# Uncrewed profiling catamaran

**Who and why**
- Water authorities and survey firms take depth profiles in lakes and reservoirs, which today needs a crewed boat.
- They want a small catamaran that drives itself to a point, lowers a measuring probe on a winch, raises it and moves on.

**Business**
- About 5 boats a year.
- Middle-priced professional equipment: cost matters, but less than getting boat and data back.

**Performance**
- Pay out 50 m of line, and wind it in again within 5 minutes.
- Measure depth and temperature. Carry up to 4.7 kg more on a standard M6 thread under the probe.
- At least 1.5 m/s in calm water, and 45 minutes at that speed on one charge.
- Hold position and turn on the spot.

**Handling**
- Assembled, it fits in a van and through an 800 mm door: at most 1.25 m long, 0.80 m wide and 0.80 m high.
- At most 18 kg without payload, for two people to carry.
- One person changes the payload from a jetty, with the boat afloat.
- Charging without opening any sealed space.

**Safety**
- A snagged line must not sink or capsize the boat.
- If power fails, the probe stays where it is.
- Anyone beside the boat can stop every drive by hand, from either side.
- A fault in the winch or probe must not keep the boat from driving home.
- A leak in one place must not fill a whole hull.

**Environment**
- Fresh water, rain and spray. Calm water with the full payload.

# The design

## What the line does to a light boat

The payload weighs 46 N, and with the probe the line carries about 50 N. The boat itself weighs about 150 N, so a snag matters more than the payload. I estimate that a line pull above about 95 N capsizes it. The winch must therefore haul 50 N and give well below 95 N, whether it is moving or standing.

Thrust is the second case. The line leaves some 0.6 m above the propellers, so driving ahead against it pushes the stern down. Hull shape alone can't cure that, so the autopilot limits thrust.

## Where the probe hangs

A line through the middle of the boat would cause almost no trim. But the payload thread would then hang more than 0.4 m in from the stern, under deck and reel, and the reel would have to move to one end. A line behind the transoms is easy to reach, but pulls at least 0.43 m from the centre of gravity.

I hang it between the hulls, 134 mm ahead of the transoms. With the centre of gravity near x = 428, the moment is 50 N × 0.294 m = 14.7 N·m. Batteries far forward, at x = 678, offset part of it. The hull floor also widens from 80 mm at the bow seam to 149 mm at the transom, which puts buoyancy under the line.

## Ten hulls a year

Laminated hulls would need moulds that ten hulls a year don't repay. Folded and welded 5052 aluminium needs only cutting files, and asks for flat faces and straight bends. The floor is 1.2 mm and the sides 1 mm. A web and a bow bulkhead part each hull into three watertight rooms. Hatch and beam screws go into blind nuts and thruster bolts into blind bosses, so no screw hole leads inside.

Two 20 × 20 × 1.5 mm aluminium tubes join the hulls at 540 mm centres. Spacers inside take the bolts' pull. An 8 mm plywood deck carries winch and control box.

## A winch that gives way

A worm gearmotor holds the probe without power or a brake. A current limit alone would protect the boat only while hauling, because a stopped worm holds against any snag. So a friction limiter sits between worm and reel.

- Needed on the top layer: 50 N × 0.093 m = 4.7 N·m.
- Available: 2.9 N·m × 50/20 teeth = 7.2 N·m, before belt losses.
- Limiter: 6.3 N·m, which slips at 68 N on the top layer and 74 N on the first.

At slip the belt pulls 6.3 / 0.0398 = 158 N, 33 mm outside a 6 mm acetal frame. The printed motor mount therefore reaches over and grips the reel's bearing housing, so that this pull closes within the mount. The 6002 bearings are chosen for their 15 mm bore; line and belt load them with only a few hundred newtons.

## Fifty metres on an open drum

Three layers of 32 turns on a 166 mm core hold about 53 m of 4 mm tether. A closed drum would mean turning a large blank for each boat. Instead, twelve printed nylon staves sit on four laser-cut aluminium rings. The staves' crowns have a 23 mm radius, against the tether's least bend radius of 20 mm. Wound at 50 N, 96 turns squeeze the rings with 4,800 N. That is 1,200 N on each 6 × 2.5 mm strut, or 80 MPa if the rings share evenly, against about 190 at yield. How far the nylon staves creep between the rings has still to be worked out.

The tether's signals leave through the hollow axle and a slip ring. Sealed plugs at the rim and in the axle's mouth let tether and slip ring be changed separately.

## Laying the line evenly

A stepper and a Tr8x2 screw move the sheave 4 mm for each turn of the reel, over 124 mm. At 24 rpm that is 1.6 mm/s, for a drive that can do 15. With the line plumb, the sheave sees 2 × 74 N × cos 39° = 115 N. If one 8 mm stainless rod took all of it at mid-span, it would see 114 MPa, and 316 steel yields at about 205.

The axial force is tighter. A slipping line led 45° to one side pushes with 52 N, and bush friction at 0.2 × 115 N adds 23 N. That is 75 N of the 80 N rated. Edge load on the bushes comes on top and will draw on the drive's 120 N peak, so that load has to be calculated and the case tested; above 120 N the guide needs a stronger stepper.

## Two fixed thrusters, no rudder

One propeller and a rudder can't turn a standing boat. Two thrusters can, without a steering linkage. Each is a flooded brushless motor inside a 76 mm propeller, in a nozzle of 78 mm bore. Water cools the motor and there is no shaft seal to leak. At 3,000 rpm I expect 0.31 N·m at most, against 0.4 rated. Without grilles the pair should give about 38 N at 1.8 m/s.

An open nozzle would leave 19 mm between hub and bore, wide enough for fingers. Two rounded rings at each end part that into slots under 6 mm, at least 10 mm from the blades, so that a fingertip doesn't reach them. The front rings are printed in one with the motor's base, the rear ones with the nozzle. They cover about a fifth of the water's way.

Nozzles, propellers and line guide are powder-printed PA12, which takes their curved shapes without tools. The trays in the hulls and the trestle are filament-printed PETG. Frames and reel flanges are flat acetal, so the laser cuts them. Hubs, axle and probe are turned.

## Stopping, supply and cables

Each hull has a 14.8 V, 10 Ah pack and a capped charge socket in its top. A stop button on each bow lies in series with the coils of all drive relays, so either one cuts propellers, winch and guide. Winch, probe and lamps have their own fuses.

Cables cross the watertight walls in sealing grommets. Two leave each aft hatch, are clipped to the aft beam and end in keyed sockets on the control box. The guide sensor's cable starts as a spiral cord, to follow the travel.

The lamps stand on a mast at the starboard transom. Reel and guide reach up to 720 mm and would hide part of the red arc of a lower lamp, so the two-colour lens starts at 726 mm. Sidelights with a stern lamp alone mark a sailing boat, so an all-round white lamp stands above them. Its top is at 793 mm.

## Building and servicing

Hulls are welded, painted and leak-tested first. Thrusters, trays, packs and wiring follow, then beams and deck. The winch is built on the bench from the port frame: rods, guide and reel go in, and the starboard frame closes them. Slip ring, limiter and drive follow from outside. The tether comes last. It is laid onto the sheave through a slit under a removable cap, so neither finished end has to pass the guide.

## Check against the brief

- **Size:** met. About 1.10 m over the cable loops astern, 0.70 m wide, 0.79 m high to the top of the white lamp, against 1.25, 0.80 and 0.80 m.
- **Mass, 18 kg:** to be tested. The budget is 13 kg, but the parts add up to about 15 kg.
- **50 m of line:** met; of the 53 m, 3 m or about six turns stay on the drum.
- **Return within 5 minutes:** met. At first-layer speed throughout, 0.21 m/s, it takes 234 s.
- **Depth and temperature:** met. The pressure sensor reads to 10 bar; 50 m needs about 6.
- **4.7 kg on M6:** met for the winch, whose limiter slips at 68 N against a load of 50 N. The freeboard aft, estimated at 67 mm, is to be tested.
- **1.5 m/s:** to be tested, with the grilles on.
- **45 minutes:** to be tested, with the grilles on. The packs hold 296 Wh, against about 195 W at the shafts.
- **Holding position and turning:** to be tested afloat.
- **Payload change from a jetty:** met; the thread is 134 mm in from the transoms.
- **Charging while sealed:** met, through the capped socket in each hull's top.
- **Snagged line:** to be tested. At 74 N with 5 N of thrust ahead I expect only 14 mm of freeboard. A limiter that breaks away above its setting takes from that, so its scatter has to be measured first. It depends on the autopilot's limits, and must be tested with them: until the probe is home, 20 N astern and 5 N ahead at most, and nothing ahead while the limiter slips.
- **Probe held without power:** met, up to the limiter's slip load, at least 68 N for the 50 N on the line.
- **Stop from either side:** met by the circuit; to be tested on every boat.
- **Driving home after a winch or probe fault:** met only with the probe home, where separate fuses keep thrusters and radio alive. Missed with the line out: the autopilot then allows 20 N astern and 5 N ahead at most, so the boat can only creep and may snag its line in shallow water. A cutter at the line guide, on its own fuse, fired by radio and dead while a stop button is pressed, must part a line that the winch can't haul in. The autopilot may lift those limits only once the aramid core has parted too; lost signals prove only that the copper has. That costs the probe and its payload, and both the cut through the core and the way to detect it have to be tested.
- **Leak:** met, with three rooms a hull. The bow rooms have no leak sensor, and each must get one.
- **Fresh water, rain and spray:** not shown. The IP67 control box is drilled for sockets, vent and camera, and the hatches rely on foam seals, so a finished boat has to pass a spray test.
- **Cost:** not costed; parts and labour for five boats a year have to be priced before release.

Some weak spots stay open. The docked probe has no latch, and needs one for transport. The nozzles are the lowest point, so the boat must stand on blocks under its hulls; those blocks aren't drawn yet. The tether bends at its least radius over the sheave and is a wear part, whose life must be found by test.

One other weighs most. The line cutter is still missing from the model that follows, and no boat goes out without it. Its blade and drive, its place at the line guide and the way to detect a parted core have still to be worked out.

design.py (build123d, millimetres) builds the pieces and their assembly, and ends with product, the parts list, where each made piece names the folder of its shop programs. Its other words: bodies: what moves as one, the first standing still; joins: how the copies of a body hold; joints: a tree, each at 0 in the pose drawn; holds_by: the pair that keeps a setting, or hand, or load; stops: copies that meet at the end of a range; couples: gears, screws, belts and cables; cables: drawn only; order: each copy with the way it comes from, and how far; show: about six seconds of the product at work; yearly: how many are made in a year; spec: the ratings, loads, sizes and flows of such a product; drives: what moves each axis; tools: tool points with their payload; balances: it walks, flies, swims or balances. Part 1 of 4:

FILE: design.py
"""Autonomous survey catamaran: two welded hulls with flooded thrusters, and a winch that lowers a probe between them."""
from math import atan2, cos, degrees, hypot, pi, radians, sin, sqrt, tan

from build123d import *


# ---- Hulls. In a hull, x runs from the transom, y from its middle and z from its top.
SHEER = 300  # hull tops above the underside of the nozzles
HULL_SPACING, HULL_WIDTH, SIDE_DEPTH = 540, 160, 100
HULL_DEPTH, FLOOR_WIDTH = 180, 80  # the floor as it starts at the bow seam
STERN_CHINE = 170  # the chine falls toward the transom and the floor widens with it, for buoyancy under the line
SKIN, SIDE_SKIN, END_PLATE, BEND_R = 1.2, 1, 1.5, 2
BOW_SEAM, STEM_X, STEM_D, SEAM_PROUD = 775, 994, 6, 0.5
LUG_XS, LUG_HEIGHT, LUG_BASE, LUG_TOP = (26, 201, 556, 731), 17, 40, 22
RAIL_D, RAIL_WALL, RAIL_LENGTH, RAIL_Z = 10, 1, 195, 11
WEB_X = 256  # this web and the bow's bulkhead part each hull into three watertight rooms; both rise between the top plates, and are welded to them from outside
GROMMET_HOLE, THICK_LEAD, THIN_LEAD = 12, 6, 3  # a sealing grommet for each cable through them
WEB_THICK_LEADS, WEB_THIN_LEADS = [(-15, -60), (14, -36), (-10, -36)], [(-34, -36), (15, -60)]  # thruster, power, signals; aerial, leak sensor
BOW_THICK_LEAD, BOW_THIN_LEAD = (14, -62), (-14, -62)  # main switch, stop button
CHARGE_X, MAIN_VENT_X = 392, 356
LEAK_SENSORS = [(40, 0), (300, 0), (750, 32)]  # one in the aft room, and one at each end of the main room, as the boat trims either way
BOSS_XS, BOSS_D, BOSS_HIGH, BOSS_PILOT, BOSS_THREAD = (800, 860), 34, 4, 28, 22  # M22x1.5 for 22 mm panel devices
HATCH_WIDTH, HATCH_EDGE, HATCH_LAP, HATCH_PITCH = 132, 7, 16, 72
MAIN_HATCH_X, MAIN_HATCH_LENGTH = 586, 320
AFT_HATCH_X, AFT_HATCH_LENGTH, AFT_HATCH_FLANGE, AFT_HATCH_HIGH = 108, 200, 4, 20
TURRET_X, TURRET_LENGTH, TURRET_WIDTH, TURRET_HIGH = 14, 92, 36, 33
TURRET_GLANDS, AERIAL_AT = [(7, 0), (45, 0)], (-66, -34)
GASKET, GASKET_GAP, STOP_D = 3, 2, 7  # foam, squeezed by a third down to a stop round each screw
VENT_AT = (40, 34)
GLAND_HOLE, TRANSOM_GLAND = 12.4, (-15, -26)  # for M12 glands
PRINT_WALL = 2.4
POWER_TRAY_X, BATTERY_TRAY_X, CONTROLLER_X, TRAY_WIDTH, TRAY_HIGH = 520, 678, 400, 50, 7  # far forward, against the pull of the line
BATTERY, STRAP_XS, STRAP_WIDTH, STRAP_THICK = (168, 42, 65), (-45, 45), 16, 1.5
POWER_TRAY, TERMINAL_AT, RELAY_AT, FUSE_AT = (124, 68), (0, 20), (-42, -18), (30, -18)
WAYS, WAY_PITCH, TERMINAL_WIDE, TERMINAL_HIGH, TERMINAL_FOOT = 12, 8, 25, 17, 54  # a terminal strip with four entries a way
RELAY, RELAY_TAB, FUSE_HOLDER, FUSE_FOOT = (28, 28, 26), 21, (36, 26, 22), 24
PLUG_XS, PLUG_D, PLUG_LENGTH, PLUG_TIES = (186, 708), 18, 68, (-26, -12)
CLINCH_HOLE, CLINCH_SHANK, CLINCH_THREAD = {4: 5.4, 5: 6.4}, 1, 7.5  # blind nuts, so that no screw hole leads into a hull
CLEAR = {2.5: 2.9, 3: 3.4, 4: 4.5, 5: 5.5}
PILOT = 2.3  # for 2.9 tapping screws
PRESS = 0.03  # a seat is reamed or bored so much under what it grips

INNER_HALF, INNER_DEPTH, FLOOR_HALF = HULL_WIDTH / 2 - SKIN, HULL_DEPTH - SKIN, FLOOR_WIDTH / 2
CHINE_ANGLE = atan2(INNER_HALF - FLOOR_HALF, INNER_DEPTH - SIDE_DEPTH)
SHELL_END = BOW_SEAM - SIDE_SKIN
FLOOR_FLARE = atan2((STERN_CHINE - SIDE_DEPTH) * tan(CHINE_ANGLE), SHELL_END - END_PLATE)
BILGE_FOLD = atan2(1, tan(CHINE_ANGLE) * cos(FLOOR_FLARE))
BOW_ANGLE, BOW_SIDE = atan2(INNER_HALF, STEM_X - BOW_SEAM), hypot(INNER_HALF, STEM_X - BOW_SEAM)
BOW_INSET = (INNER_HALF - FLOOR_HALF) * cos(BOW_ANGLE)
BOW_FOLD, BOW_SLANT = atan2(BOW_INSET, INNER_DEPTH - SIDE_DEPTH), hypot(BOW_INSET, INNER_DEPTH - SIDE_DEPTH)
RAIL_Y = INNER_HALF - RAIL_D / 2

# ---- Thrusters. In a thruster, z points ahead from the back of the stator base, and x up
THRUSTER_X, NOZZLE_D, NOZZLE_BORE, NOZZLE_FRONT, NOZZLE_BACK = 150, 98, 78, 6, -39
POD_D, BASE_HIGH, WEB_BACK, WEB_FRONT, TUBE_D, TUBE_END, NOSE_TIP, TAIL_TIP = 40, 14, 4, 8, 10.7, -18, 44, -62
SHAFT_D, SLEEVE_D, SLEEVE_FLANGE, END_PLAY = 5, 7, 1, 0.3
STATOR_D, STATOR_FRONT, STATOR_BACK, ROTOR_D, ROTOR_BACK, ROTOR_SCREW_R = 28, -3, -16, 35, -23, 9
PROP_D, PROP_PITCH, PROP_WALL, BLADE_Z, BLADES = 76, 95, 3, -17, 3
ARM_R, ARM_SCREW_Z, ARM_SEAT_R, NOSE_SCREW_R, NOSE_SEAT, COLLAR_HIGH = 44, -1.5, 46.5, 14, 20, 6
PAD_TOP, PAD_Z, PAD_PITCH = 56, -17, 19
BRACKET_X, BRACKET_LENGTH, BRACKET_BOLT, BRACKET_SEAT, PAD_GRIP = 142, 176, 74, 6, 7
BRACKET_HIGH = SHEER - HULL_DEPTH - NOZZLE_D / 2 - PAD_TOP
KEEL_BOSS_D, KEEL_PILOT, KEEL_HOLE, KEEL_FLANGE, KEEL_HIGH = 22, 12, 12.2, 2.5, 17  # blind, welded into the floor
BRACKET_EYE, NOZZLE_EYE_R, NOZZLE_EYE_Z = (-55, 20, -6.5), 53, -8  # they hold the motor's cable
GRILLE_RS, GRILLE_WIDE, GRILLE_DEEP, GRILLE_BACK, GRILLE_FRONT = (26.8, 34.6), 2, 5, (-40, -40), (2, 0)  # rings that leave slots under 6, at least 10 from the blades

# ---- Bridge
BEAM, BEAM_XS, BEAM_BOLT_Y = 20, (234, 762), 55
BUNDLE_Y, BUNDLE_Z = 232, 10  # a clip on the aft beam gathers each hull's two cables
BEAM_WALL, SPACER_D = 1.5, 8  # a spacer in each hole takes the bolt's pull
DECK_AFT, DECK_FORE, DECK_WIDTH, DECK_THICK, DECK_CORNER, DECK_BOLT_Y = 224, 820, 304, 8, 6, 138
DECK_OPENINGS = [(390, 270, 144), (594, 64, 160), (720, 142, 188)]  # x, length, width: drains under the reel and the plugs, and air under the box
DECK_TOP = SHEER + BEAM + DECK_THICK

# ---- Winch. Places in the side view are (x, z); in the reel, z is the axle and points to port.
AXLE_AT, REEL_PHASE = (345, 556), 82
FLANGE_D, FLANGE_THICK, FLANGE_Y = 295, 4, 86
WINDOW_OUT, WINDOW_IN, WINDOW_CORNER, NARROW_SPOKE, WIDE_SPOKE = 130, 50, 20, 16, 36
TIE_ROD_D, TIE_ROD_R, TIE_RODS, FIRST_ROD = 8, 70, 6, 30
STAVES, STAVE_WIDE, STAVE_DEEP, STAVE_CROWN = 12, 12, 12, 23  # an open cage; the tether bends over the crowns at six diameters
HORN_WIDE, HORN_ABOVE = 6, 8  # the staves' ends rise past the top layer as the drum's cheeks
CORE_RINGS, RING_PITCH, RING_THICK, RING_WIDE, RING_EYE, CORE_SPACER = 4, 36.4, 2.5, 6, 15, 30  # they bear the squeeze of the wound line
TAP_DEPTH, TAP_RUN_OUT = 12, 3
TETHER_D, TETHER_LAYERS, TETHER_TURNS, TETHER_PAID = 4, 3, 32, 50000
CORE_R, COIL_HALF = 83, TETHER_TURNS * TETHER_D / 2
COIL_R = CORE_R + TETHER_LAYERS * TETHER_D
RIM_TIE_ANGLES, TURN_DIP = (8, 46), 0.2
AXLE_D, HUB_BORE, JOURNAL_D, AXLE_STARBOARD, AXLE_PORT = 18, 17, 15, -121, 158
AXLE_BORE, AXLE_CENTRE = (10, 92), (6, 10)  # across and deep: the way from the slip ring to the slot, and a centre hole in the solid, driven end
CLIP_GROOVE_D, CLIP_GROOVE, FLAT_DEPTH, FLAT_LENGTH = 14.3, 1.1, 0.8, 10  # DIN 471 groove
ROTOR_SOCKET, MAGNET_SOCKET, ROTOR_SPIGOT = (11, 8), (12.1, 3), 8  # across and deep, for the slip ring's rotor and the encoder's magnet
LEAD_SLOT_Z, LEAD_SLOT, AXLE_TIE_ZS = -45, (26, 8), (10, 30)  # the reel's own lead is laid through slot and bore while the axle is bare
TETHER_PLUG, RIM_PLUG_ANGLE, RIM_PLUG_TIES, ROTOR_PLUG_Z = (6.5, 40), -63, (-10, 10), -90  # that lead has a plug at each end: on the port flange's rim, and in the axle's mouth
HUB_D, HUB_FLANGE, HUB_BOSS_D, HUB_LENGTH, HUB_PILOT_D, HUB_SCREW_R, HUB_SET_Z = 50, 6, 30, 20, 24, 19, -13
FRAME_Y, FRAME_THICK = 100, 6
HOUSING_D, HOUSING_HIGH, HOUSING_PILOT, HOUSING_BORE, HOUSING_SCREW_R = 48, 11.5, 31, 27, 20
BEARING_D, BEARING_WIDE, BEARING_SEAT = 32, 9, 31.98  # 6002 in an N7 seat
FRAME_OUT = FRAME_Y + FRAME_THICK
HOUSING_OUT = FRAME_OUT + HOUSING_HIGH
BEARING_Y = HOUSING_OUT - BEARING_WIDE
BAR, BAR_AT = 16, (541, 467)
POST_Y, POST, TRESTLE_TIE, POST_TIE_Z = 66, 12, 87, 432
FOOT_X, FOOT_LENGTH, FOOT_LEG, FOOT_WALL, FOOT_PITCH, FOOT_HOLE = 292, 44, 25, 3, 24, 15
FOOT_HOLES = [FOOT_X - FOOT_PITCH / 2, FOOT_X + FOOT_PITCH / 2]
LEAD_SCREW_AT, GUIDE_RODS, HOME_SENSOR_AT, SHEAVE_AT = (181, 632), [(159, 635), (203, 629)], (145, 640), (156, 669)
FRAME_OUTLINE = [(143, 650, 13), (250, 641, 200), (352, 611, 100), (452, 556, 200), (520, 503, 100), (559, 467, 4), (547, 452, 6), (320, 343, 10),
                 (320, DECK_TOP, 2), (266, DECK_TOP, 2), (268, 440, 200), (282, 535, 60), (274, 570, 30), (232, 604, 40), (150, 621, 13)]
FRAME_WINDOWS = [[(236, 622, 5), (322, 603, 12), (312, 578, 10), (286, 582, 12)],
                 [(294, 357, 5), (528, 469, 5), (500, 480, 30), (462, 514, 40), (372, 528, 40), (326, 490, 60), (303, 430, 100)],
                 [(291, 470, 3), (302, 472, 3), (314, 516, 3), (298, 520, 3)]]
TIE_PITCH, FRAME_TIES = 10, [(0, (222, 618), 3), (0, (440, 548), 5), (1, (222, 630), 7), (1, (490, 506), 7)]  # side, place, width of the cables
BELT_CENTRES, BELT_ANGLE, BELT_Y, BELT_WIDE = 84, -32, 139, 9  # HTD 350-5M
BELT_PITCH, REEL_TEETH, MOTOR_TEETH, PULLEY_WIDE, PULLEY_SET = 5, 50, 20, 12, 10.5
SLIP_TORQUE, SLIP_HUB_D, SLIP_SLEEVE_D, SLIP_SET = 6.3, 45, 30, -15.5  # N m at which the reel's pulley slips on its hub, 1.35 x the rated load's
CASE_HIGH, CASE_FLOOR, CASE_BIG_R, CASE_SMALL_R, CASE_END = 56, 3, 48, 34, 47  # the case lifts off, and the motor's mount stays
CASE_EARS, CASE_EAR, MOUNT_HIGH = [(-54, 0), (16, -52), (16, 52)], 4, 50
YOKE_REACH, YOKE_RIB, YOKE_THICK, YOKE_PLAY = (54, 39), 25, 3, 0.25  # the mount's yoke caps the port bearing housing, so that the belt's pull doesn't bend the frame
MOTOR_PLATE, MOTOR_SLIDE, PLATE_POSTS = 2.5, 5, [(-24, 35), (23, -30), (23, 30)]  # the plate slides to fit and tighten the belt
MOTOR_TURN, MOTOR_HOLES, ENCODER_HOLES = -100, [(x, y) for x in (-14, 14) for y in (-14, 14)], [(0, -18), (0, 18)]
STEPPER, STEPPER_PITCH, STEPPER_PILOT, LEAD_SCREW_D, LEAD = 35, 26, 22, 8, 2  # NEMA 14, Tr8x2

# ---- Line guide. In the guide, the origin is the sheave's middle and z points to starboard.
GUIDE_Y, GUIDE_TRAVEL = -37, COIL_HALF - TETHER_D / 2  # the line reaches from cheek to cheek
GUIDE_BOX, GUIDE_BOX_AT, GUIDE_LEAN, GUIDE_HALF, GUIDE_WALL = (78, 75), (-17, -0.5), -33, 28, 3
HOOD_LONG, HOOD_FOOT, HOOD_WALL, HOOD_SCREW = 20, 8, 2, (47, 29)  # the pale cap on the housing's front
GUIDE_ROD_D, BUSH_D, BUSH_LENGTH, BUSH_SHOULDER, LUG_R = 8, 10, 25, 2, 8.5  # two bushes a rod, shut in between a shoulder and the cover
SHEAVE_D, SHEAVE_ROOT, SHEAVE_WIDE, SHEAVE_GROOVE = 49, 40, 13, 5
SHROUD_GAP, SHROUD_WALL, LINE_WAY = 1.5, 2, 7.5  # a slack line can't pass between rim and shroud
LINE_SLIT, CAP_PLAY = 6, 0.2  # with the cap off, the line is laid onto the sheave through a slit, so that neither of its ends has to pass the guide
SHEAVE_BEARING, SHEAVE_SHOULDER, SHEAVE_PIN = (5, 16, 5), 13.5, 40  # two 625
LINE_R = (SHEAVE_ROOT + TETHER_D) / 2
DOCK_SENSOR_AT, DOCK_THREAD, DOCK_RUN_OUT, NUT_SCREW_R = (-LINE_R, -27), 18, 2, 8  # the reed's tip lies 7 from the docked bead
# From 20 degrees ahead to 45 astern the line runs straight off the sheave. Only a lead to one side meets a cheek, which is rounded to the tether's least bend radius.
CHEEK_R, CHEEK_HIGH, CHEEK_WALL, FAIRLEAD_THROAT = 20, 23.5, 2, 18  # the stop bead docks between the cheeks
FAIRLEAD = (-LINE_R, -FAIRLEAD_THROAT, 0)

# ---- Probe; z = 0 is the joint between cone and base.
PROBE_Z, PROBE_D, CONE_HIGH, CONE_TOP_D, CONE_RIM, BASE_DEEP, BASE_TAPER = 445, 70, 22, 16, 3, 20, 13
SPIGOT_D, SPIGOT_LONG, PROBE_FLOOR, PROBE_ROOM_D, PROBE_ROOM_TOP = 50, 13, 6, 40, 1
SEAL_Z, SEAL_GROOVE_D, SEAL_GROOVE, PROBE_SET_Z = -10, 46.7, 2.65, -3.5  # O-ring 46x2
SET_DIMPLE, MOUTH_DEEP = (4.2, 2), 6  # the set screws lock into the spigot, and the O-ring passes their holes in a wider mouth
SENSOR_R, POD_SCREW_R, POD_PILOT_DEEP, LEAD_ROOM = 14, 13, 9, (18, 8)  # room for the tether's cores over the module
GUARD_DEEP, GUARD_SLOT, PAYLOAD_THREAD, PAYLOAD_RUN_OUT = 8, 16, 8, 2.5  # the sensors lie in slots of the foot, and the payload screws into its middle
SENSOR_LOOP_Z = -8.5  # each sensor's lead lies in half a turn, as slack to open the probe
PRY_GROOVE = (3, 1.2)  # deep and high, to lever the halves apart
SLEEVE_TOP, BEAD_D = 112, 14

# ---- Control box; its origin is the middle of its underside.
BOX_X, BOX, BOX_FLOOR, BOX_CORNER, BOX_RIM, BOX_HIGH = 724, (162, 240, 59), 3, 5, 2, 80
LID_SCREWS, LID_RECESS = [(x, y) for x in (-73, 73) for y in (-112, 112)], 1.5  # the lid steps down round each screw
BOX_FEET, LID_THREAD = [(x, y) for x in (-50, 58) for y in (-111, 111)], 13
SOCKET_YS, SOCKET_ZS, SOCKET_THREAD, PLUG_TAIL = (-88, -56, -24, 24, 56, 88), (19, 41), 13, 46  # a keyed socket for each cable
TRAY_X, TRAY_LENGTH, TRAY_FOOT, TRAY_THICK, TRAY_RIM, BOX_BOSSES = 10.5, 131, 6, 2, 2.5, [(x, y) for x in (-49, 40) for y in (-18, 18)]
BOARD_X, BOARD, BOARD_CORNER, STANDOFF_TOP = -20, (68, 206, 1.6), 3, 13
BOARD_HOLES = [(x, y) for x in (-29, 29) for y in (-99, 0, 99)]
POWER_ROW, PLUG_ROW, SUPPLY_ROW = -28, -15, 28  # the board's rows of connectors
COMPUTER_AT, COMPUTER_HOLES, AUTOPILOT_AT = (47, 66), [(x, y) for x in (-24.5, 24.5) for y in (-29, 29)], (45, -55)  # Raspberry Pi, 58 x 49
USB_AT, USB_LONG = (9, 53, 6), 22  # the camera's plug in the computer, with 19 free behind it
CAMERA_X, CAMERA_BOX, CAMERA_HIGH, CAMERA_CORNER, CAMERA_SHOULDER, CAMERA_TOP = 18, 74, 41, 13, 3, 4
CAMERA_SCREWS, CAMERA_HOLES = [(x, y) for x in (-28.5, 28.5) for y in (-28.5, 28.5)], [(0, -12), (0, 12)]
DOME_D, DOME_WALL, DOME_SKIRT, DOME_SUNK = 66, 2, 8, 1.5

# ---- Mast, on the starboard transom; the lamp holder's origin is the mast's top.
MAST_D, MAST_WALL, MAST_Y, MAST_FOOT, MAST_TOP = 20, 1.5, -54, -100, 416  # so high that both lamps shine over reel and guide
SADDLE_ZS, SADDLE_HOLE, SADDLE_THICK = (-16, -84), 17, 2
STAY_Z, MAST_TIE_Z = 55, -200
HOLDER_AFT, HOLDER_FORE, HOLDER_WIDTH, HOLDER_FOOT, HOLDER_TOP = -18, 8, 50, 4, 41
SOCKET_D, SOCKET_DEEP, MAST_BOLT_Z, LAMP_PLUG_X, LAMP_PLUG_THREAD = 28, 38, -20, 19, 12
LAMP_Z, BOW_LAMP, BOW_LAMP_SCREW = 22, (54, 49, 36, 24), 12  # width, depth, height, lens
TOP_LAMP_X, TOP_LAMP_D, TOP_LAMP_FOOT, TOP_LAMP_LENS, TOP_LAMP_HIGH, TOP_LAMP_SCREW, TOP_LAMP_LEAD = -5, 26, 4, (8, 30), 36, 18.5, 11  # the all-round white lamp

CUT, ON_BED = Mode.SUBTRACT, (Align.CENTER, Align.CENTER, Align.MIN)


# ================================================================ Features that many pieces share
def polar(r, angle, about=(0, 0)):
    return about[0] + r * cos(radians(angle)), about[1] + r * sin(radians(angle))


def ring_of(r, count, start=0):
    return [polar(r, start + 360 * k / count) for k in range(count)]


def less(point, origin):
    return point[0] - origin[0], point[1] - origin[1]


def outline(corners):
    """A sketch through corners (x, y), or (x, y, radius) where one is rounded."""
    with BuildSketch() as sketch:
        with BuildLine():
            Polyline([c[:2] for c in corners], close=True)
        make_face()
        for x, y, radius in (c for c in corners if len(c) == 3):
            fillet(sketch.vertices().sort_by_distance((x, y, 0))[0], radius)
    return sketch.sketch


def oval(r1, r2, length):
    """A sketch round two circles, r1 at the origin and r2 at length along x."""
    angle = 90 - degrees(atan2(r1 - r2, sqrt(length**2 - (r1 - r2) ** 2)))
    a, b, c, d = polar(r1, angle), polar(r1, -angle), polar(r2, -angle, (length, 0)), polar(r2, angle, (length, 0))
    with BuildSketch() as sketch:
        with BuildLine():
            ThreePointArc(a, (-r1, 0), b)
            Line(b, c)
            ThreePointArc(c, (length + r2, 0), d)
            Line(d, a)
        make_face()
    return sketch.sketch


def pad(sketch, z0, z1, mode=Mode.ADD, on=Plane.XY):
    """Extrudes a sketch from z0 to z1 above a plane."""
    extrude(on.offset(z0) * sketch, amount=z1 - z0, dir=on.z_dir, mode=mode)


def block(length, width, z0, z1, at=(0, 0), corner=0, mode=Mode.ADD, on=Plane.XY):
    with BuildSketch() as sketch, Locations(at):
        RectangleRounded(length, width, corner) if corner else Rectangle(length, width)
    pad(sketch.sketch, z0, z1, mode, on)


def boss(d, z0, z1, at=((0, 0),), mode=Mode.ADD, on=Plane.XY):
    with Locations(*[on.location * Pos(x, y, min(z0, z1)) for x, y in at]):
        Cylinder(d / 2, abs(z1 - z0), align=ON_BED, mode=mode)


def hole(d, z0, z1, at=((0, 0),), on=Plane.XY):
    boss(d, z0, z1, at, CUT, on)


def drilled(d, mouth, depth, at=((0, 0),), on=Plane.XY, land=0.4):
    """A blind hole that ends in the drill's point; a negative depth goes down."""
    hole(d, mouth, mouth + depth, at, on)
    with Locations(*[on.location * Pos(x, y, mouth + depth) * Rot(180 * (depth < 0), 0, 0) for x, y in at]):
        Cone(d / 2 - land, 0, 0.6 * (d / 2 - land), align=ON_BED, mode=CUT)


def hexagon(flats, z0, z1, mode=Mode.ADD):
    with BuildSketch() as sketch:
        RegularPolygon(flats / 2, 6, major_radius=False)
    pad(sketch.sketch, z0, z1, mode)


def turned(profile, mode=Mode.ADD):
    """Revolves corners (r, z) about z."""
    revolve(Plane.XZ * outline(profile), Axis.Z, mode=mode)


def radial(angle, z=0):
    """A plane whose normal points away from the z axis."""
    return Plane((0, 0, z), x_dir=(0, 0, 1), z_dir=(*polar(1, angle), 0))


def tube(d, bore, z0, z1):
    with BuildPart() as part:
        boss(d, z0, z1)
        if bore:
            hole(bore, z0, z1)
    return part.part


# ================================================================ Hulls
def chine_depth(x):
    return STERN_CHINE + (SIDE_DEPTH - STERN_CHINE) * (x - END_PLATE) / (SHELL_END - END_PLATE)


def floor_half(x):
    return FLOOR_HALF + (SHELL_END - x) * tan(FLOOR_FLARE)


def hull_section(x, grow):
    """The inside of the skin at x, grown outward."""
    half, chine = INNER_HALF + grow, -chine_depth(x) - grow * tan(CHINE_ANGLE / 2)
    floor, keel, r = floor_half(x) + grow * tan(pi / 4 - CHINE_ANGLE / 2), -INNER_DEPTH - grow, BEND_R + grow
    return outline([(-half, 0), (-half, chine, r), (-floor, keel, r), (floor, keel, r), (half, chine, r), (half, 0)])


def gunwale():
    """The side's top edge with its four lugs, from aft."""
    edge = [(END_PLATE, 0)]
    for x in LUG_XS:
        edge += [(x - LUG_BASE / 2, 0, 4), (x - LUG_TOP / 2, LUG_HEIGHT, 6), (x + LUG_TOP / 2, LUG_HEIGHT, 6), (x + LUG_BASE / 2, 0, 1)]
    return edge + [(SHELL_END, 0)]


def hatch_screws(length):
    x, y, count = length / 2 - HATCH_EDGE, HATCH_WIDTH / 2 - HATCH_EDGE, round(length / HATCH_PITCH)
    return [(-x + 2 * x * k / count, side * y) for k in range(count + 1) for side in (-1, 1)] + [(-x, 0), (x, 0)]


HATCHES = [(MAIN_HATCH_X, MAIN_HATCH_LENGTH), (AFT_HATCH_X, AFT_HATCH_LENGTH)]
HATCH_NUTS = [(middle + x, y) for middle, length in HATCHES for x, y in hatch_screws(length)]
BEAM_NUTS = [(x, y) for x in BEAM_XS for y in (-BEAM_BOLT_Y, BEAM_BOLT_Y)]
KEEL_BOSSES = [(BRACKET_X - BRACKET_BOLT, 0), (BRACKET_X + BRACKET_BOLT, 0)]
SADDLE_NUTS = [(MAST_Y + y, z) for z in SADDLE_ZS for y in (-SADDLE_HOLE, SADDLE_HOLE)]


BILGE = Plane((SHELL_END, FLOOR_HALF, -INNER_DEPTH), x_dir=(sin(FLOOR_FLARE), cos(FLOOR_FLARE), 0), z_dir=(cos(FLOOR_FLARE), -sin(FLOOR_FLARE), 0))  # across the port bend
CHINE_ENDS = [Vector(x, INNER_HALF, -chine_depth(x)) for x in (END_PLATE, SHELL_END)]


def make_hull_bottom():
    """A floor that widens toward the transom, between tapering bilges; the edges stand square, which leaves a vee for the weld at each chine."""
    fold, (aft, fore) = degrees(BILGE_FOLD), CHINE_ENDS
    tip, outward = polar(SIDE_DEPTH, fold), BILGE.x_dir * sin(BILGE_FOLD) - BILGE.y_dir * cos(BILGE_FOLD)
    section = [(-HULL_WIDTH, 0), (0, 0, BEND_R), tip, polar(SKIN, fold - 90, tip), (SKIN * tan(BILGE_FOLD / 2), -SKIN, BEND_R + SKIN), (-HULL_WIDTH, -SKIN)]
    with BuildPart() as bottom:
        pad(outline(section), -STEM_X, SIDE_DEPTH, on=BILGE)
        block(SHELL_END - END_PLATE, HULL_WIDTH, -2 * HULL_DEPTH, 0, ((SHELL_END + END_PLATE) / 2, HULL_WIDTH / 2), mode=Mode.INTERSECT)
        split(bisect_by=Plane(aft, z_dir=(fore - aft).cross(outward)), keep=Keep.BOTTOM)
        mirror(about=Plane.XZ)
        hole(KEEL_HOLE, -HULL_DEPTH, -INNER_DEPTH, KEEL_BOSSES)
    return bottom.part


def make_hull_side():
    with BuildPart() as side:
        pad(outline(gunwale() + [(SHELL_END, -SIDE_DEPTH), (END_PLATE, -STERN_CHINE)]), 0, SIDE_SKIN)
    return side.part


def make_keel_boss():
    pilot = KEEL_PILOT / 2
    with BuildPart() as part:
        turned([(0, -SKIN), (pilot - 0.3, -SKIN), (pilot, 0.3 - SKIN), (pilot, 0), (KEEL_BOSS_D / 2, 0), (KEEL_BOSS_D / 2, KEEL_FLANGE), (pilot, KEEL_FLANGE), (pilot, KEEL_HIGH), (0, KEEL_HIGH)])
        hole(5, -SKIN, TAP_DEPTH - SKIN)  # M5
        drilled(4.2, TAP_DEPTH - SKIN, TAP_RUN_OUT)
    return part.part


def make_port_transom(mast_holes=()):
    with BuildPart() as transom:
        pad(hull_section(END_PLATE, SKIN), 0, END_PLATE)
        hole(GLAND_HOLE, 0, END_PLATE, [TRANSOM_GLAND])
        if mast_holes:
            hole(CLINCH_HOLE[4], 0, END_PLATE, mast_holes)
    return transom.part


def make_starboard_transom():
    return make_port_transom(SADDLE_NUTS)


def make_bow_bulkhead():
    with BuildPart() as bulkhead:
        pad(hull_section(SHELL_END, SKIN + SEAM_PROUD), 0, SIDE_SKIN)
        hole(GROMMET_HOLE, 0, SIDE_SKIN, [BOW_THICK_LEAD, BOW_THIN_LEAD])
    return bulkhead.part


def make_web_frame():
    with BuildPart() as web:
        pad(hull_section(WEB_X + SIDE_SKIN, 0), 0, SIDE_SKIN)
        hole(GROMMET_HOLE, 0, SIDE_SKIN, WEB_THICK_LEADS + WEB_THIN_LEADS)
    return web.part


def make_grommet(cable):
    waist, lip, half = GROMMET_HOLE / 2 + 0.8, GROMMET_HOLE / 2 + 2.5, SIDE_SKIN / 2
    with BuildPart() as grommet:
        turned([(cable / 2, -3), (lip, -3, 1), (lip, -half), (waist, -half), (waist, half), (lip - 0.5, half), (waist, 3), (cable / 2 + 1, 7), (cable / 2, 7)])
    return grommet.part


def bow_facets():
    """The corners of a bow plate's upright and slanted facets, along and across the chine, each from where the bend ends."""
    setback = BEND_R * tan(BOW_FOLD / 2)
    bilge = (INNER_HALF - FLOOR_HALF) * sin(BOW_ANGLE)
    foot = bilge + FLOOR_HALF / sin(BOW_ANGLE)
    aft, fore = setback * bilge / BOW_SLANT, BOW_SIDE - setback * (BOW_SIDE - foot) / BOW_SLANT
    upright = [(fore, setback), (BOW_SIDE, setback + 2), (BOW_SIDE, SIDE_DEPTH - SKIN), (aft, SIDE_DEPTH - SKIN), (aft, setback)]
    return upright, [(aft, -setback), (bilge, -BOW_SLANT), (foot, -BOW_SLANT), (fore, -setback)]


def make_left_bow_plate():
    upright, slanted = bow_facets()
    (fore, setback), (aft, _) = upright[0], upright[-1]
    with BuildPart() as plate:
        pad(outline(upright), -SKIN, 0)
        revolve(outline([(aft, setback), (fore, setback), (fore, setback + SKIN), (aft, setback + SKIN)]).rotate(Axis((0, setback, 0), (1, 0, 0)), -90),
                Axis((0, setback, BEND_R), (-1, 0, 0)), degrees(BOW_FOLD))
        pad(outline(slanted), -SKIN, 0, on=Plane.XY.rotated((-degrees(BOW_FOLD), 0, 0)))
    return plate.part


def make_right_bow_plate():
    with BuildPart() as plate:
        mirror(make_left_bow_plate(), Plane.XY)
    return plate.part


def make_forefoot():
    with BuildPart() as plate:
        pad(outline([(0, -FLOOR_HALF), (FLOOR_HALF / tan(BOW_ANGLE), 0), (0, FLOOR_HALF)]), 0, SKIN)
    return plate.part


def make_stem_bar():
    return tube(STEM_D, 0, 0, SIDE_DEPTH)


def make_bow_top():
    edge, length = SKIN / cos(BOW_ANGLE), STEM_X - BOW_SEAM
    with BuildPart() as plate:
        pad(outline([(0, -INNER_HALF - edge), (length, -edge), (length, edge), (0, INNER_HALF + edge)]), 0, SKIN)
        hole(BOSS_PILOT + 0.2, 0, SKIN, [(x - BOW_SEAM, 0) for x in BOSS_XS])
    return plate.part


def make_bow_boss():
    with BuildPart() as ring:
        turned([(0, -END_PLATE), (BOSS_PILOT / 2 - 0.5, -END_PLATE), (BOSS_PILOT / 2, 0.5 - END_PLATE), (BOSS_PILOT / 2, 0), (BOSS_D / 2, 0), (BOSS_D / 2, BOSS_HIGH), (0, BOSS_HIGH)])
        hole(BOSS_THREAD, -END_PLATE, BOSS_HIGH)
    return ring.part


def top_plate(aft, fore, middle, length, beam_x):
    """The top of one room, with its hatch and the nuts for its beam."""
    block(fore - aft, 2 * INNER_HALF, 0, SKIN, ((fore + aft) / 2, 0))
    block(length - 2 * HATCH_LAP, HATCH_WIDTH - 2 * HATCH_LAP, 0, SKIN, (middle, 0), 10, CUT)
    hole(CLINCH_HOLE[4], 0, SKIN, [(middle + x, y) for x, y in hatch_screws(length)])
    hole(CLINCH_HOLE[5], 0, SKIN, [at for at in BEAM_NUTS if at[0] == beam_x])


def make_hull_top():
    with BuildPart() as plate:
        top_plate(WEB_X + SIDE_SKIN, SHELL_END, MAIN_HATCH_X, MAIN_HATCH_LENGTH, BEAM_XS[1])
        hole(GLAND_HOLE, 0, SKIN, [(CHARGE_X, 0), (MAIN_VENT_X, 0)])
    return plate.part


def make_aft_top():
    with BuildPart() as plate:
        top_plate(END_PLATE, WEB_X, AFT_HATCH_X, AFT_HATCH_LENGTH, BEAM_XS[0])
    return plate.part


def make_grab_rail():
    return tube(RAIL_D, RAIL_D - 2 * RAIL_WALL, -RAIL_LENGTH / 2, RAIL_LENGTH / 2)


def hatch_plate(length, thick, opening=False):
    block(length, HATCH_WIDTH, 0, thick, corner=10)
    hole(STOP_D + 0.2 if opening else CLEAR[4], 0, thick, hatch_screws(length))
    if opening:
        block(length - 2 * HATCH_LAP, HATCH_WIDTH - 2 * HATCH_LAP, 0, thick, corner=10, mode=CUT)


def make_main_hatch():
    with BuildPart() as hatch:
        hatch_plate(MAIN_HATCH_LENGTH, SKIN)
    return hatch.part


def make_main_hatch_gasket():
    with BuildPart() as gasket:
        hatch_plate(MAIN_HATCH_LENGTH, GASKET, opening=True)
    return gasket.part


def make_aft_hatch_gasket():
    with BuildPart() as gasket:
        hatch_plate(AFT_HATCH_LENGTH, GASKET, opening=True)
    return gasket.part


def make_aft_hatch():
    length, width = AFT_HATCH_LENGTH - 2 * HATCH_LAP, HATCH_WIDTH - 2 * HATCH_LAP
    with BuildPart() as hatch:
        hatch_plate(AFT_HATCH_LENGTH, AFT_HATCH_FLANGE)
        block(length + 2 * PRINT_WALL, width + 2 * PRINT_WALL, 0, AFT_HATCH_HIGH, corner=10)
        fillet(hatch.edges().group_by(Axis.Z)[-1], 3)
        block(TURRET_LENGTH, TURRET_WIDTH, AFT_HATCH_HIGH, TURRET_HIGH, (TURRET_X, 0), 6)
        fillet(hatch.edges().group_by(Axis.Z)[-1], 3)
        block(length, width, 0, AFT_HATCH_HIGH - PRINT_WALL, corner=8, mode=CUT)
        block(TURRET_LENGTH - 2 * PRINT_WALL, TURRET_WIDTH - 2 * PRINT_WALL, 0, TURRET_HIGH - PRINT_WALL, (TURRET_X, 0), 4, CUT)
        hole(GLAND_HOLE, 0, TURRET_HIGH, TURRET_GLANDS + [AERIAL_AT, VENT_AT])
        boss(STOP_D, -GASKET_GAP, 0, hatch_screws(AFT_HATCH_LENGTH))
        hole(CLEAR[4], -GASKET_GAP, 0, hatch_screws(AFT_HATCH_LENGTH))
    return hatch.part


def make_battery_tray():
    length, width, _ = BATTERY
    with BuildPart() as tray:
        block(length + 8, TRAY_WIDTH, 0, 18, corner=4)
        block(length + 1, width + 1, 4, 18, corner=1, mode=CUT)
        for x in STRAP_XS:
            block(STRAP_WIDTH + 2, TRAY_WIDTH, 2, 4.2, (x, 0), mode=CUT)
        for x in (-68, 0, 68):
            block(18 if x else 60, width - 12, 0, 4, (x, 0), 4, CUT)
    return tray.part


TERMINAL_FEET, RELAY_FEET, FUSE_FEET = [(-TERMINAL_FOOT, 0), (TERMINAL_FOOT, 0)], [(RELAY_TAB, 0)], [(-FUSE_FOOT, 0), (FUSE_FOOT, 0)]
TRAY_SCREWS = [(at[0] + x, at[1] + y) for at, feet in ((TERMINAL_AT, TERMINAL_FEET), (RELAY_AT, RELAY_FEET), (FUSE_AT, FUSE_FEET)) for x, y in feet]


def make_power_tray():
    """Ribs under each unit's ends keep it out of the bilge water."""
    length, width = POWER_TRAY
    with BuildPart() as tray:
        block(length, width, 0, 2, corner=4)
        boss(8, 0, TRAY_HIGH, TRAY_SCREWS)
        for (x, y), half in ((TERMINAL_AT, WAYS * WAY_PITCH / 2), (RELAY_AT, RELAY[0] / 2), (FUSE_AT, FUSE_HOLDER[0] / 2)):
            block(2 * half - 12, 12, 0, 2, (x, y), 4, CUT)
            for side in (-1, 1):
                block(2, 22, 0, TRAY_HIGH, (x + side * (half - 3), y))
        hole(PILOT, 0, TRAY_HIGH, TRAY_SCREWS)
    return tray.part


# ================================================================ Thrusters, all
PAD_HOLES = [(y, PAD_Z + z) for y in (-PAD_PITCH / 2, PAD_PITCH / 2) for z in (-PAD_PITCH / 2, PAD_PITCH / 2)]
ARM_ANGLES, NOSE_SCREW_ANGLES, CABLE_ANGLE, COLLAR_ANGLE = (0, 90, 180, 270), (45, 225), -45, 135
NOSE_SCREWS, ROTOR_SCREWS = [polar(NOSE_SCREW_R, angle) for angle in NOSE_SCREW_ANGLES], ring_of(ROTOR_SCREW_R, 2)
COLLAR_Z = WEB_FRONT + SLEEVE_FLANGE + END_PLAY


def pod_cone(foot, shoulder, tip):
    """A round-nosed cone on a short cylinder of the pod's diameter."""
    way = 1 if tip > foot else -1
    with BuildSketch(Plane.XZ) as half:
        with BuildLine():
            Polyline((0, tip), (0, foot), (POD_D / 2, foot), (POD_D / 2, shoulder))
            Bezier((POD_D / 2, shoulder), (POD_D / 2, (shoulder + tip) / 2), (POD_D / 6, tip - way), (1.5, tip))
            Line((1.5, tip), (0, tip))
        make_face()
    revolve(half.sketch, Axis.Z)


def grille(feet):
    """Rounded rings across the water's way, each from its own height up."""
    for r, z in zip(GRILLE_RS, feet):
        inner, outer, top = r - GRILLE_WIDE / 2, r + GRILLE_WIDE / 2, z + GRILLE_DEEP
        turned([(inner, z, 0.9), (outer, z, 0.9), (outer, top, 0.9), (inner, top, 0.9)])


def make_nozzle():
    inner, outer, tail = NOZZLE_BORE / 2, NOZZLE_D / 2, ROTOR_BACK - PROP_WALL - 1.5
    with BuildPart() as nozzle:
        turned([(inner, -4, 20), (ARM_R + 1, NOZZLE_FRONT, 2), (outer, NOZZLE_FRONT, 2.5), (outer, -10, 40), (inner + 4.5, NOZZLE_BACK, 1), (inner + 1.5, NOZZLE_BACK, 1), (inner, -27, 40)])
        block(PAD_PITCH + 11, 36, inner + 2, PAD_TOP, (0, PAD_Z + 3), 6, on=Plane.YZ)
        pod_cone(tail, tail - 8, TAIL_TIP)
        for angle in ARM_ANGLES:
            block(9, 3, POD_D / 2 - 3, inner + 2.5, corner=1.4, on=radial(angle, NOZZLE_BACK + 6))  # vane
            block(16, 10.5, inner - 2, ARM_R + 0.1, (1, 0), mode=CUT, on=radial(angle))  # recess for an arm
            hole(CLEAR[3], ARM_R, PAD_TOP, on=radial(angle, ARM_SCREW_Z))
            hole(6.2, ARM_SEAT_R, PAD_TOP, on=radial(angle, ARM_SCREW_Z))
        turned([(0, tail), (16, tail), (16, tail - 9), (0, TAIL_TIP + 7)], CUT)
        grille(GRILLE_BACK)  # on the vanes
        hole(4, PAD_TOP - 6.5, PAD_TOP, PAD_HOLES, Plane.YZ)
        boss(THICK_LEAD + 6, NOZZLE_EYE_Z - 5, NOZZLE_EYE_Z + 5, [polar(NOZZLE_EYE_R, CABLE_ANGLE)])
        hole(THICK_LEAD + 0.6, NOZZLE_EYE_Z - 5, NOZZLE_EYE_Z + 5, [polar(NOZZLE_EYE_R, CABLE_ANGLE)])
    return nozzle.part


def make_stator_base():
    with BuildPart() as base:
        boss(POD_D, 0, BASE_HIGH)
        for angle in ARM_ANGLES:
            with BuildSketch(radial(angle, BASE_HIGH / 2).offset(POD_D / 2 - 2)):
                Ellipse(6.5, 3)
            with BuildSketch(radial(angle, ARM_SCREW_Z).offset(NOZZLE_BORE / 2 + 1)):
                Ellipse(4.8, 3.4)
            loft()
            block(11, 10, NOZZLE_BORE / 2, ARM_R, on=radial(angle, ARM_SCREW_Z))
            hole(PILOT, ARM_R - 7.5, ARM_R, on=radial(angle, ARM_SCREW_Z))
        grille(GRILLE_FRONT)  # on the arms
        hole(POD_D - 6, 0, WEB_BACK)
        hole(POD_D - 6, WEB_FRONT, BASE_HIGH)
        boss(TUBE_D + 3, STATOR_FRONT, WEB_BACK)
        boss(TUBE_D, TUBE_END, STATOR_FRONT)
        boss(7, WEB_FRONT, BASE_HIGH + 2, NOSE_SCREWS)
        for angle in NOSE_SCREW_ANGLES:
            block(BASE_HIGH - WEB_FRONT, 7, NOSE_SCREW_R, POD_D / 2 - 2, on=radial(angle, (BASE_HIGH + WEB_FRONT) / 2))
        hole(PILOT, WEB_BACK, BASE_HIGH + 2, NOSE_SCREWS)
        hole(SLEEVE_D - PRESS, TUBE_END, WEB_FRONT)
        hole(8, 0, BASE_HIGH, [polar(12, CABLE_ANGLE)])
        block(8, 5, POD_D / 2 - 5, POD_D / 2, mode=CUT, on=radial(COLLAR_ANGLE, BASE_HIGH - 1))  # for the collar's key, and to flush the motor
    return base.part


def make_nose_cone():
    with BuildPart() as nose:
        pod_cone(BASE_HIGH, NOSE_SEAT, NOSE_TIP)
        hole(14, BASE_HIGH, NOSE_TIP - 12)
        hole(7.5, BASE_HIGH, BASE_HIGH + 2, NOSE_SCREWS)
        hole(CLEAR[3], BASE_HIGH, NOSE_SEAT, NOSE_SCREWS)
        hole(6.2, NOSE_SEAT, NOSE_TIP, NOSE_SCREWS)
        block(36, 8, 0, POD_D / 2, corner=3.9, mode=CUT, on=radial(CABLE_ANGLE, BASE_HIGH))  # cable notch
    return nose.part

def make_starboard_propeller():
    with BuildPart() as blade:
        for r, chord, thick in ((14, 22, 3), (26, 29, 2.4), (PROP_D / 2 + 1, 27, 1.6)):
            with BuildSketch(radial(0, BLADE_Z).offset(r)):
                SlotOverall(chord, thick, rotation=90 + degrees(atan2(PROP_PITCH, 2 * pi * r)))
        loft()
        boss(PROP_D, ROTOR_BACK - PROP_WALL, 0, mode=Mode.INTERSECT)
    with BuildPart() as propeller:
        boss(POD_D, ROTOR_BACK - PROP_WALL, -1)
        with PolarLocations(0, BLADES):
            add(blade.part)
        hole(ROTOR_D + 0.4, ROTOR_BACK, 0)
        hole(CLEAR[3], ROTOR_BACK - PROP_WALL, ROTOR_BACK, ROTOR_SCREWS)
        hole(8, ROTOR_BACK - PROP_WALL, ROTOR_BACK)
    return propeller.part


def make_port_propeller():
    with BuildPart() as propeller:
        mirror(make_starboard_propeller(), Plane.XZ)
    return propeller.part


BRACKET_HOLES = [(THRUSTER_X - BRACKET_X + z, y) for y, z in PAD_HOLES]


def make_thruster_bracket():
    half, bolts = BRACKET_LENGTH / 2, [(-BRACKET_BOLT, 0), (BRACKET_BOLT, 0)]
    with BuildPart() as bracket:
        with BuildSketch():
            Ellipse(half, 20)
        extrude(amount=-BRACKET_HIGH)
        pad(outline([(-half - 1, 1), (-half - 1, -5), (-30, -BRACKET_HIGH, 60), (20, -BRACKET_HIGH, 60), (half + 1, -5), (half + 1, 1)]), -half, half, Mode.INTERSECT, Plane.XZ)
        hole(CLEAR[3], -BRACKET_HIGH, 0, BRACKET_HOLES)
        hole(6.2, PAD_GRIP - BRACKET_HIGH, 0, BRACKET_HOLES)
        hole(CLEAR[5], -BRACKET_HIGH, 0, bolts)
        hole(10.5, -BRACKET_HIGH, -BRACKET_SEAT, bolts)
        x, y, z = BRACKET_EYE
        block(18, -2 * z, x - 5, x + 5, (y - 3, z), 3, on=Plane.YZ)
        hole(THICK_LEAD + 0.6, x - 6, x + 6, [(y, z)], Plane.YZ)
        for x in (-42, 32):
            block(32, 22, -BRACKET_HIGH, 0, (x, 0), 6, CUT)  # open, so that they drain
    return bracket.part


def make_motor_stator():
    with BuildPart() as stator:
        boss(TUBE_D + 5, STATOR_BACK, STATOR_FRONT)
        with PolarLocations(10.8, 9, CABLE_ANGLE), Locations((0, 0, STATOR_BACK)):
            Box(6.4, 4.8, STATOR_FRONT - STATOR_BACK, align=ON_BED)
        boss(STATOR_D, STATOR_BACK, STATOR_FRONT, mode=Mode.INTERSECT)
        hole(TUBE_D + 0.3, STATOR_BACK, STATOR_FRONT)
    return stator.part


def make_motor_rotor():
    floor = TUBE_END - SLEEVE_FLANGE
    with BuildPart() as rotor:
        boss(ROTOR_D, ROTOR_BACK, STATOR_FRONT + 1)
        hole(ROTOR_D - 3, floor, STATOR_FRONT + 1)
        with PolarLocations(STATOR_D / 2 + 1.4, 12), Locations((0, 0, STATOR_BACK)):
            Box(1.8, 6, STATOR_FRONT - STATOR_BACK, align=ON_BED)  # magnets
        boss(SHAFT_D, floor, COLLAR_Z + COLLAR_HIGH + 1)
        hole(3, ROTOR_BACK, floor, ROTOR_SCREWS)
    return rotor.part


def flanged_sleeve(bore, d, flange_d, length):
    """The flange stands on z = 0, the sleeve points down."""
    with BuildPart() as sleeve:
        boss(flange_d, 0, SLEEVE_FLANGE)
        boss(d, -length, 0)
        hole(bore + 0.06, -length, SLEEVE_FLANGE)
    return sleeve.part


def make_shaft_collar():
    with BuildPart() as collar:
        boss(11, 0, COLLAR_HIGH)
        hole(SHAFT_D + 0.03, 0, COLLAR_HIGH)
        hole(3, 0, 6, on=radial(COLLAR_ANGLE, COLLAR_HIGH / 2))
    return collar.part


# ================================================================ Bridge
BEAM_LENGTH = HULL_SPACING + HULL_WIDTH
BEAM_HOLES = sorted(side * y for side in (-1, 1) for y in (DECK_BOLT_Y, HULL_SPACING / 2 - BEAM_BOLT_Y, HULL_SPACING / 2 + BEAM_BOLT_Y))
DECK_BOLTS = [(x, y) for x in BEAM_XS for y in (-DECK_BOLT_Y, DECK_BOLT_Y)]
FOOT_BOLTS = [(x, side * (FRAME_Y - FOOT_HOLE)) for side in (-1, 1) for x in FOOT_HOLES]
POSTS = [(BAR_AT[0], -POST_Y), (BAR_AT[0], POST_Y)]
UNDER_DECK = POSTS + [(BOX_X + x, y) for x, y in BOX_FEET]


def make_cross_beam():
    with BuildPart() as beam:
        block(BEAM, BEAM, -BEAM_LENGTH / 2, BEAM_LENGTH / 2, on=Plane.XZ)
        block(BEAM - 2 * BEAM_WALL, BEAM - 2 * BEAM_WALL, -BEAM_LENGTH / 2, BEAM_LENGTH / 2, mode=CUT, on=Plane.XZ)
        hole(CLEAR[5], -BEAM / 2, 0, [(0, y) for y in BEAM_HOLES])
        hole(SPACER_D + 0.1, 0, BEAM / 2, [(0, y) for y in BEAM_HOLES])
    return beam.part


def make_bundle_clip():
    with BuildPart() as clip:
        block(14, 16, 0, 2, corner=2)
        block(2 * THICK_LEAD + 4, BUNDLE_Z + THICK_LEAD / 2 + 1, -4, 4, (0, (BUNDLE_Z + THICK_LEAD / 2 + 3) / 2), 3, on=Plane.YZ)
        block(2 * THICK_LEAD + 0.6, THICK_LEAD + 0.6, -4, 4, (0, BUNDLE_Z), 2.5, CUT, Plane.YZ)
        block(8, THICK_LEAD - 1.5, BUNDLE_Z, 2 * BUNDLE_Z, mode=CUT)  # the cables snap in from above
    return clip.part


def make_deck():
    with BuildPart() as deck:
        block(DECK_FORE - DECK_AFT, DECK_WIDTH, 0, DECK_THICK, ((DECK_FORE + DECK_AFT) / 2, 0), DECK_CORNER)
        for x, length, width in DECK_OPENINGS:
            block(length, width, 0, DECK_THICK, (x, 0), 20, CUT)
        hole(CLEAR[5], 0, DECK_THICK, DECK_BOLTS)
        hole(CLEAR[4], 0, DECK_THICK, FOOT_BOLTS + UNDER_DECK)
    return deck.part


def make_foot_angle():
    holes = [(x - FOOT_X, FOOT_HOLE) for x in FOOT_HOLES]
    with BuildPart() as angle:
        pad(outline([(0, 0), (FOOT_LEG, 0), (FOOT_LEG, FOOT_WALL), (FOOT_WALL, FOOT_WALL), (FOOT_WALL, FOOT_LEG), (0, FOOT_LEG)]), -FOOT_LENGTH / 2, FOOT_LENGTH / 2, on=Plane.YZ)
        hole(CLEAR[4], 0, FOOT_WALL, holes)
        hole(CLEAR[4], -FOOT_WALL, 0, holes, Plane.XZ)
    return angle.part


def make_trestle():
    high, inner = BAR_AT[1] - BAR / 2 - DECK_TOP, POST_Y - POST / 2
    with BuildPart() as trestle:
        block(2 * POST_Y + POST, high, 0, POST, (0, high / 2), 1)
        pad(outline([(-inner, high), (-inner, TRESTLE_TIE + 13, 3), (30, high)]), 0, POST, CUT)
        pad(outline([(-52, TRESTLE_TIE + 3, 1), (inner, TRESTLE_TIE + 3, 3), (inner, high - 4, 3)]), 0, POST, CUT)
        pad(outline([(-inner, TRESTLE_TIE - 3, 2), (0, POST, 4), (inner, TRESTLE_TIE - 3, 2)]), 0, POST, CUT)
        for side in (-1, 1):
            pad(outline([(side * inner, 8, 3), (side * inner, TRESTLE_TIE - 20, 2), (side * 12, 8, 2)]), 0, POST, CUT)
        ends = [(y, POST / 2) for _, y in POSTS]
        hole(5, -10, 0, ends, Plane.XZ)
        hole(5, -high, 11 - high, ends, Plane.XZ)
    return trestle.part


def make_cross_bar():
    with BuildPart() as bar:
        block(BAR, BAR, -FRAME_Y, FRAME_Y)
        for side in (-1, 1):
            hole(5, side * FRAME_Y, side * (FRAME_Y - TAP_DEPTH))
            drilled(4.2, side * (FRAME_Y - TAP_DEPTH), -side * TAP_RUN_OUT)
        hole(CLEAR[4], -BAR / 2, BAR / 2, [(0, y) for _, y in POSTS], Plane.XZ)
    return bar.part


# ================================================================ Winch
HOUSING_SCREWS, SLIP_RING_SCREWS = ring_of(HOUSING_SCREW_R, 3, 90), ring_of(HOUSING_SCREW_R, 3, 30)
STEPPER_HOLES = [(x, y) for x in (-STEPPER_PITCH / 2, STEPPER_PITCH / 2) for y in (-STEPPER_PITCH / 2, STEPPER_PITCH / 2)]
STEPPER_SCREWS = [(LEAD_SCREW_AT[0] + x, LEAD_SCREW_AT[1] + y) for x, y in STEPPER_HOLES]
MOUNT_POSTS = [(BELT_CENTRES + x, y) for x, y in PLATE_POSTS]
CASE_SCREWS, MOUNT_SCREWS = ([polar(hypot(x, y), BELT_ANGLE + degrees(atan2(y, x)), AXLE_AT) for x, y in places] for places in (CASE_EARS, MOUNT_POSTS))
FRAME_BEARING_HOLES = [(AXLE_AT[0] + x, AXLE_AT[1] + y) for x, y in HOUSING_SCREWS]
FRAME_FOOT_HOLES = [(x, DECK_TOP + FOOT_HOLE) for x in FOOT_HOLES]
HUB_SCREWS, TIE_ROD_PLACES = ring_of(HUB_SCREW_R, 3), ring_of(TIE_ROD_R, TIE_RODS, FIRST_ROD)
END_BUSH_D = 8


def side_frame():
    pad(outline(FRAME_OUTLINE), 0, FRAME_THICK)
    for window in FRAME_WINDOWS:
        pad(outline(window), 0, FRAME_THICK, CUT)


def side_frame_holes(side):
    hole(4, 0, FRAME_THICK, [(x, z + up * TIE_PITCH / 2) for on, (x, z), _ in FRAME_TIES if on == side for up in (-1, 1)])
    hole(HOUSING_PILOT + 0.2, 0, FRAME_THICK, [AXLE_AT])
    hole(CLEAR[3], 0, FRAME_THICK, FRAME_BEARING_HOLES)
    hole(CLEAR[4], 0, FRAME_THICK, FRAME_FOOT_HOLES + GUIDE_RODS)
    hole(CLEAR[5], 0, FRAME_THICK, [BAR_AT])


def make_starboard_frame():
    with BuildPart() as frame:
        side_frame()
        side_frame_holes(0)
        hole(END_BUSH_D, 0, FRAME_THICK, [LEAD_SCREW_AT])
    return frame.part


def make_port_frame():
    with BuildPart() as frame:
        side_frame()
        pad(Pos(*AXLE_AT) * Rot(0, 0, BELT_ANGLE) * oval(CASE_BIG_R, CASE_SMALL_R, BELT_CENTRES), 0, FRAME_THICK)  # closes the belt case
        boss(18, 0, FRAME_THICK, CASE_SCREWS + MOUNT_SCREWS + [HOME_SENSOR_AT])
        block(STEPPER + 5, STEPPER + 5, 0, FRAME_THICK, LEAD_SCREW_AT, 6)  # for the stepper
        side_frame_holes(1)
        hole(STEPPER_PILOT + 0.3, 0, FRAME_THICK, [LEAD_SCREW_AT])
        hole(CLEAR[3], 0, FRAME_THICK, STEPPER_SCREWS)
        hole(CLEAR[4], 0, FRAME_THICK, CASE_SCREWS + MOUNT_SCREWS)
        hole(8, 0, FRAME_THICK, [HOME_SENSOR_AT])  # M8
    return frame.part


def make_reel_flange():
    with BuildSketch() as windows:
        Circle(WINDOW_OUT)
        Circle(WINDOW_IN, mode=CUT)
        for width, start in ((NARROW_SPOKE, 30), (WIDE_SPOKE, 90)):
            with PolarLocations(FLANGE_D / 4, 3, start):
                Rectangle(FLANGE_D / 2, width, mode=CUT)
        fillet([v for v in windows.vertices() if hypot(v.X, v.Y) > TIE_ROD_R], WINDOW_CORNER)
        fillet([v for v in windows.vertices() if hypot(v.X, v.Y) < TIE_ROD_R], WINDOW_CORNER / 2.5)
    with BuildPart() as flange:
        boss(FLANGE_D, 0, FLANGE_THICK)
        pad(windows.sketch, 0, FLANGE_THICK, CUT)
        hole(HUB_PILOT_D + 0.2, 0, FLANGE_THICK)
        hole(CLEAR[4], 0, FLANGE_THICK, HUB_SCREWS + TIE_ROD_PLACES)
    return flange.part


def tapped_rod(d, half, thread, core):
    with BuildPart() as rod:
        boss(d, -half, half)
        for side in (-1, 1):
            hole(thread, side * half, side * (half - TAP_DEPTH))
            drilled(core, side * (half - TAP_DEPTH), -side * TAP_RUN_OUT)
    return rod.part


def make_tie_rod():
    return tapped_rod(TIE_ROD_D, FLANGE_Y, 4, 3.3)


RING_ZS, STAVE_ANGLES = [RING_PITCH * (k - (CORE_RINGS - 1) / 2) for k in range(CORE_RINGS)], [360 * (k + 0.5) / STAVES for k in range(STAVES)]


def ring_outline(out, first):
    """Straight struts from stave to stave, with a tie rod in the middle of every other one."""
    return outline(ring_of((TIE_ROD_R + out) / cos(pi / STAVES), STAVES, first))


def make_core_ring():
    with BuildPart() as ring:
        pad(ring_outline(RING_WIDE / 2, STAVE_ANGLES[0]), -RING_THICK / 2, RING_THICK / 2)
        pad(ring_outline(-RING_WIDE / 2, STAVE_ANGLES[0]), -RING_THICK / 2, RING_THICK / 2, CUT)
        boss(RING_EYE, -RING_THICK / 2, RING_THICK / 2, TIE_ROD_PLACES)
        hole(TIE_ROD_D + 0.2, -RING_THICK / 2, RING_THICK / 2, TIE_ROD_PLACES)
    return ring.part


def make_stave():
    """It lies at +x of the axle, and saddles a corner of each ring."""
    half, foot, top = STAVE_WIDE / 2, CORE_R - STAVE_DEEP, COIL_R + HORN_ABOVE
    edge = CORE_R - STAVE_CROWN + sqrt(STAVE_CROWN**2 - half**2)
    with BuildSketch() as section:
        with BuildLine():
            ThreePointArc((edge, -half), (CORE_R, 0), (edge, half))
            Polyline((edge, half), (edge - 1.5, half), (edge - 5, 2), (foot, 2), (foot, -2), (edge - 5, -2), (edge - 1.5, -half), (edge, -half))
        make_face()
    with BuildPart() as stave:
        pad(section.sketch, -COIL_HALF, COIL_HALF)
        for way in (-1, 1):
            horn = [(foot, COIL_HALF), (COIL_R, COIL_HALF), (top, COIL_HALF + 2, 1), (top, COIL_HALF + 5, 1), (CORE_R - 2, COIL_HALF + 7), (foot, COIL_HALF + 2)]
            pad(outline([(r, way * z, *radius) for r, z, *radius in horn]), -HORN_WIDE / 2, HORN_WIDE / 2, on=Plane.XZ)
        for z in RING_ZS:
            block(7, STAVE_WIDE, z - 3, z + 3, (edge - 5, 0))
            pad(ring_outline(RING_WIDE / 2, 0), z - RING_THICK / 2 - 0.15, z + RING_THICK / 2 + 0.15, CUT)
    return stave.part


def make_guide_rod():
    return tapped_rod(GUIDE_ROD_D, FRAME_Y, 4, 3.3)


HUB_PROFILE = [(HUB_BOSS_D / 2 - 0.5, -HUB_LENGTH), (HUB_BOSS_D / 2, 0.5 - HUB_LENGTH), (HUB_BOSS_D / 2, -HUB_FLANGE), (HUB_D / 2, -HUB_FLANGE), (HUB_D / 2, 0),
               (HUB_PILOT_D / 2, 0), (HUB_PILOT_D / 2, FLANGE_THICK - 0.5), (HUB_PILOT_D / 2 - 0.5, FLANGE_THICK)]
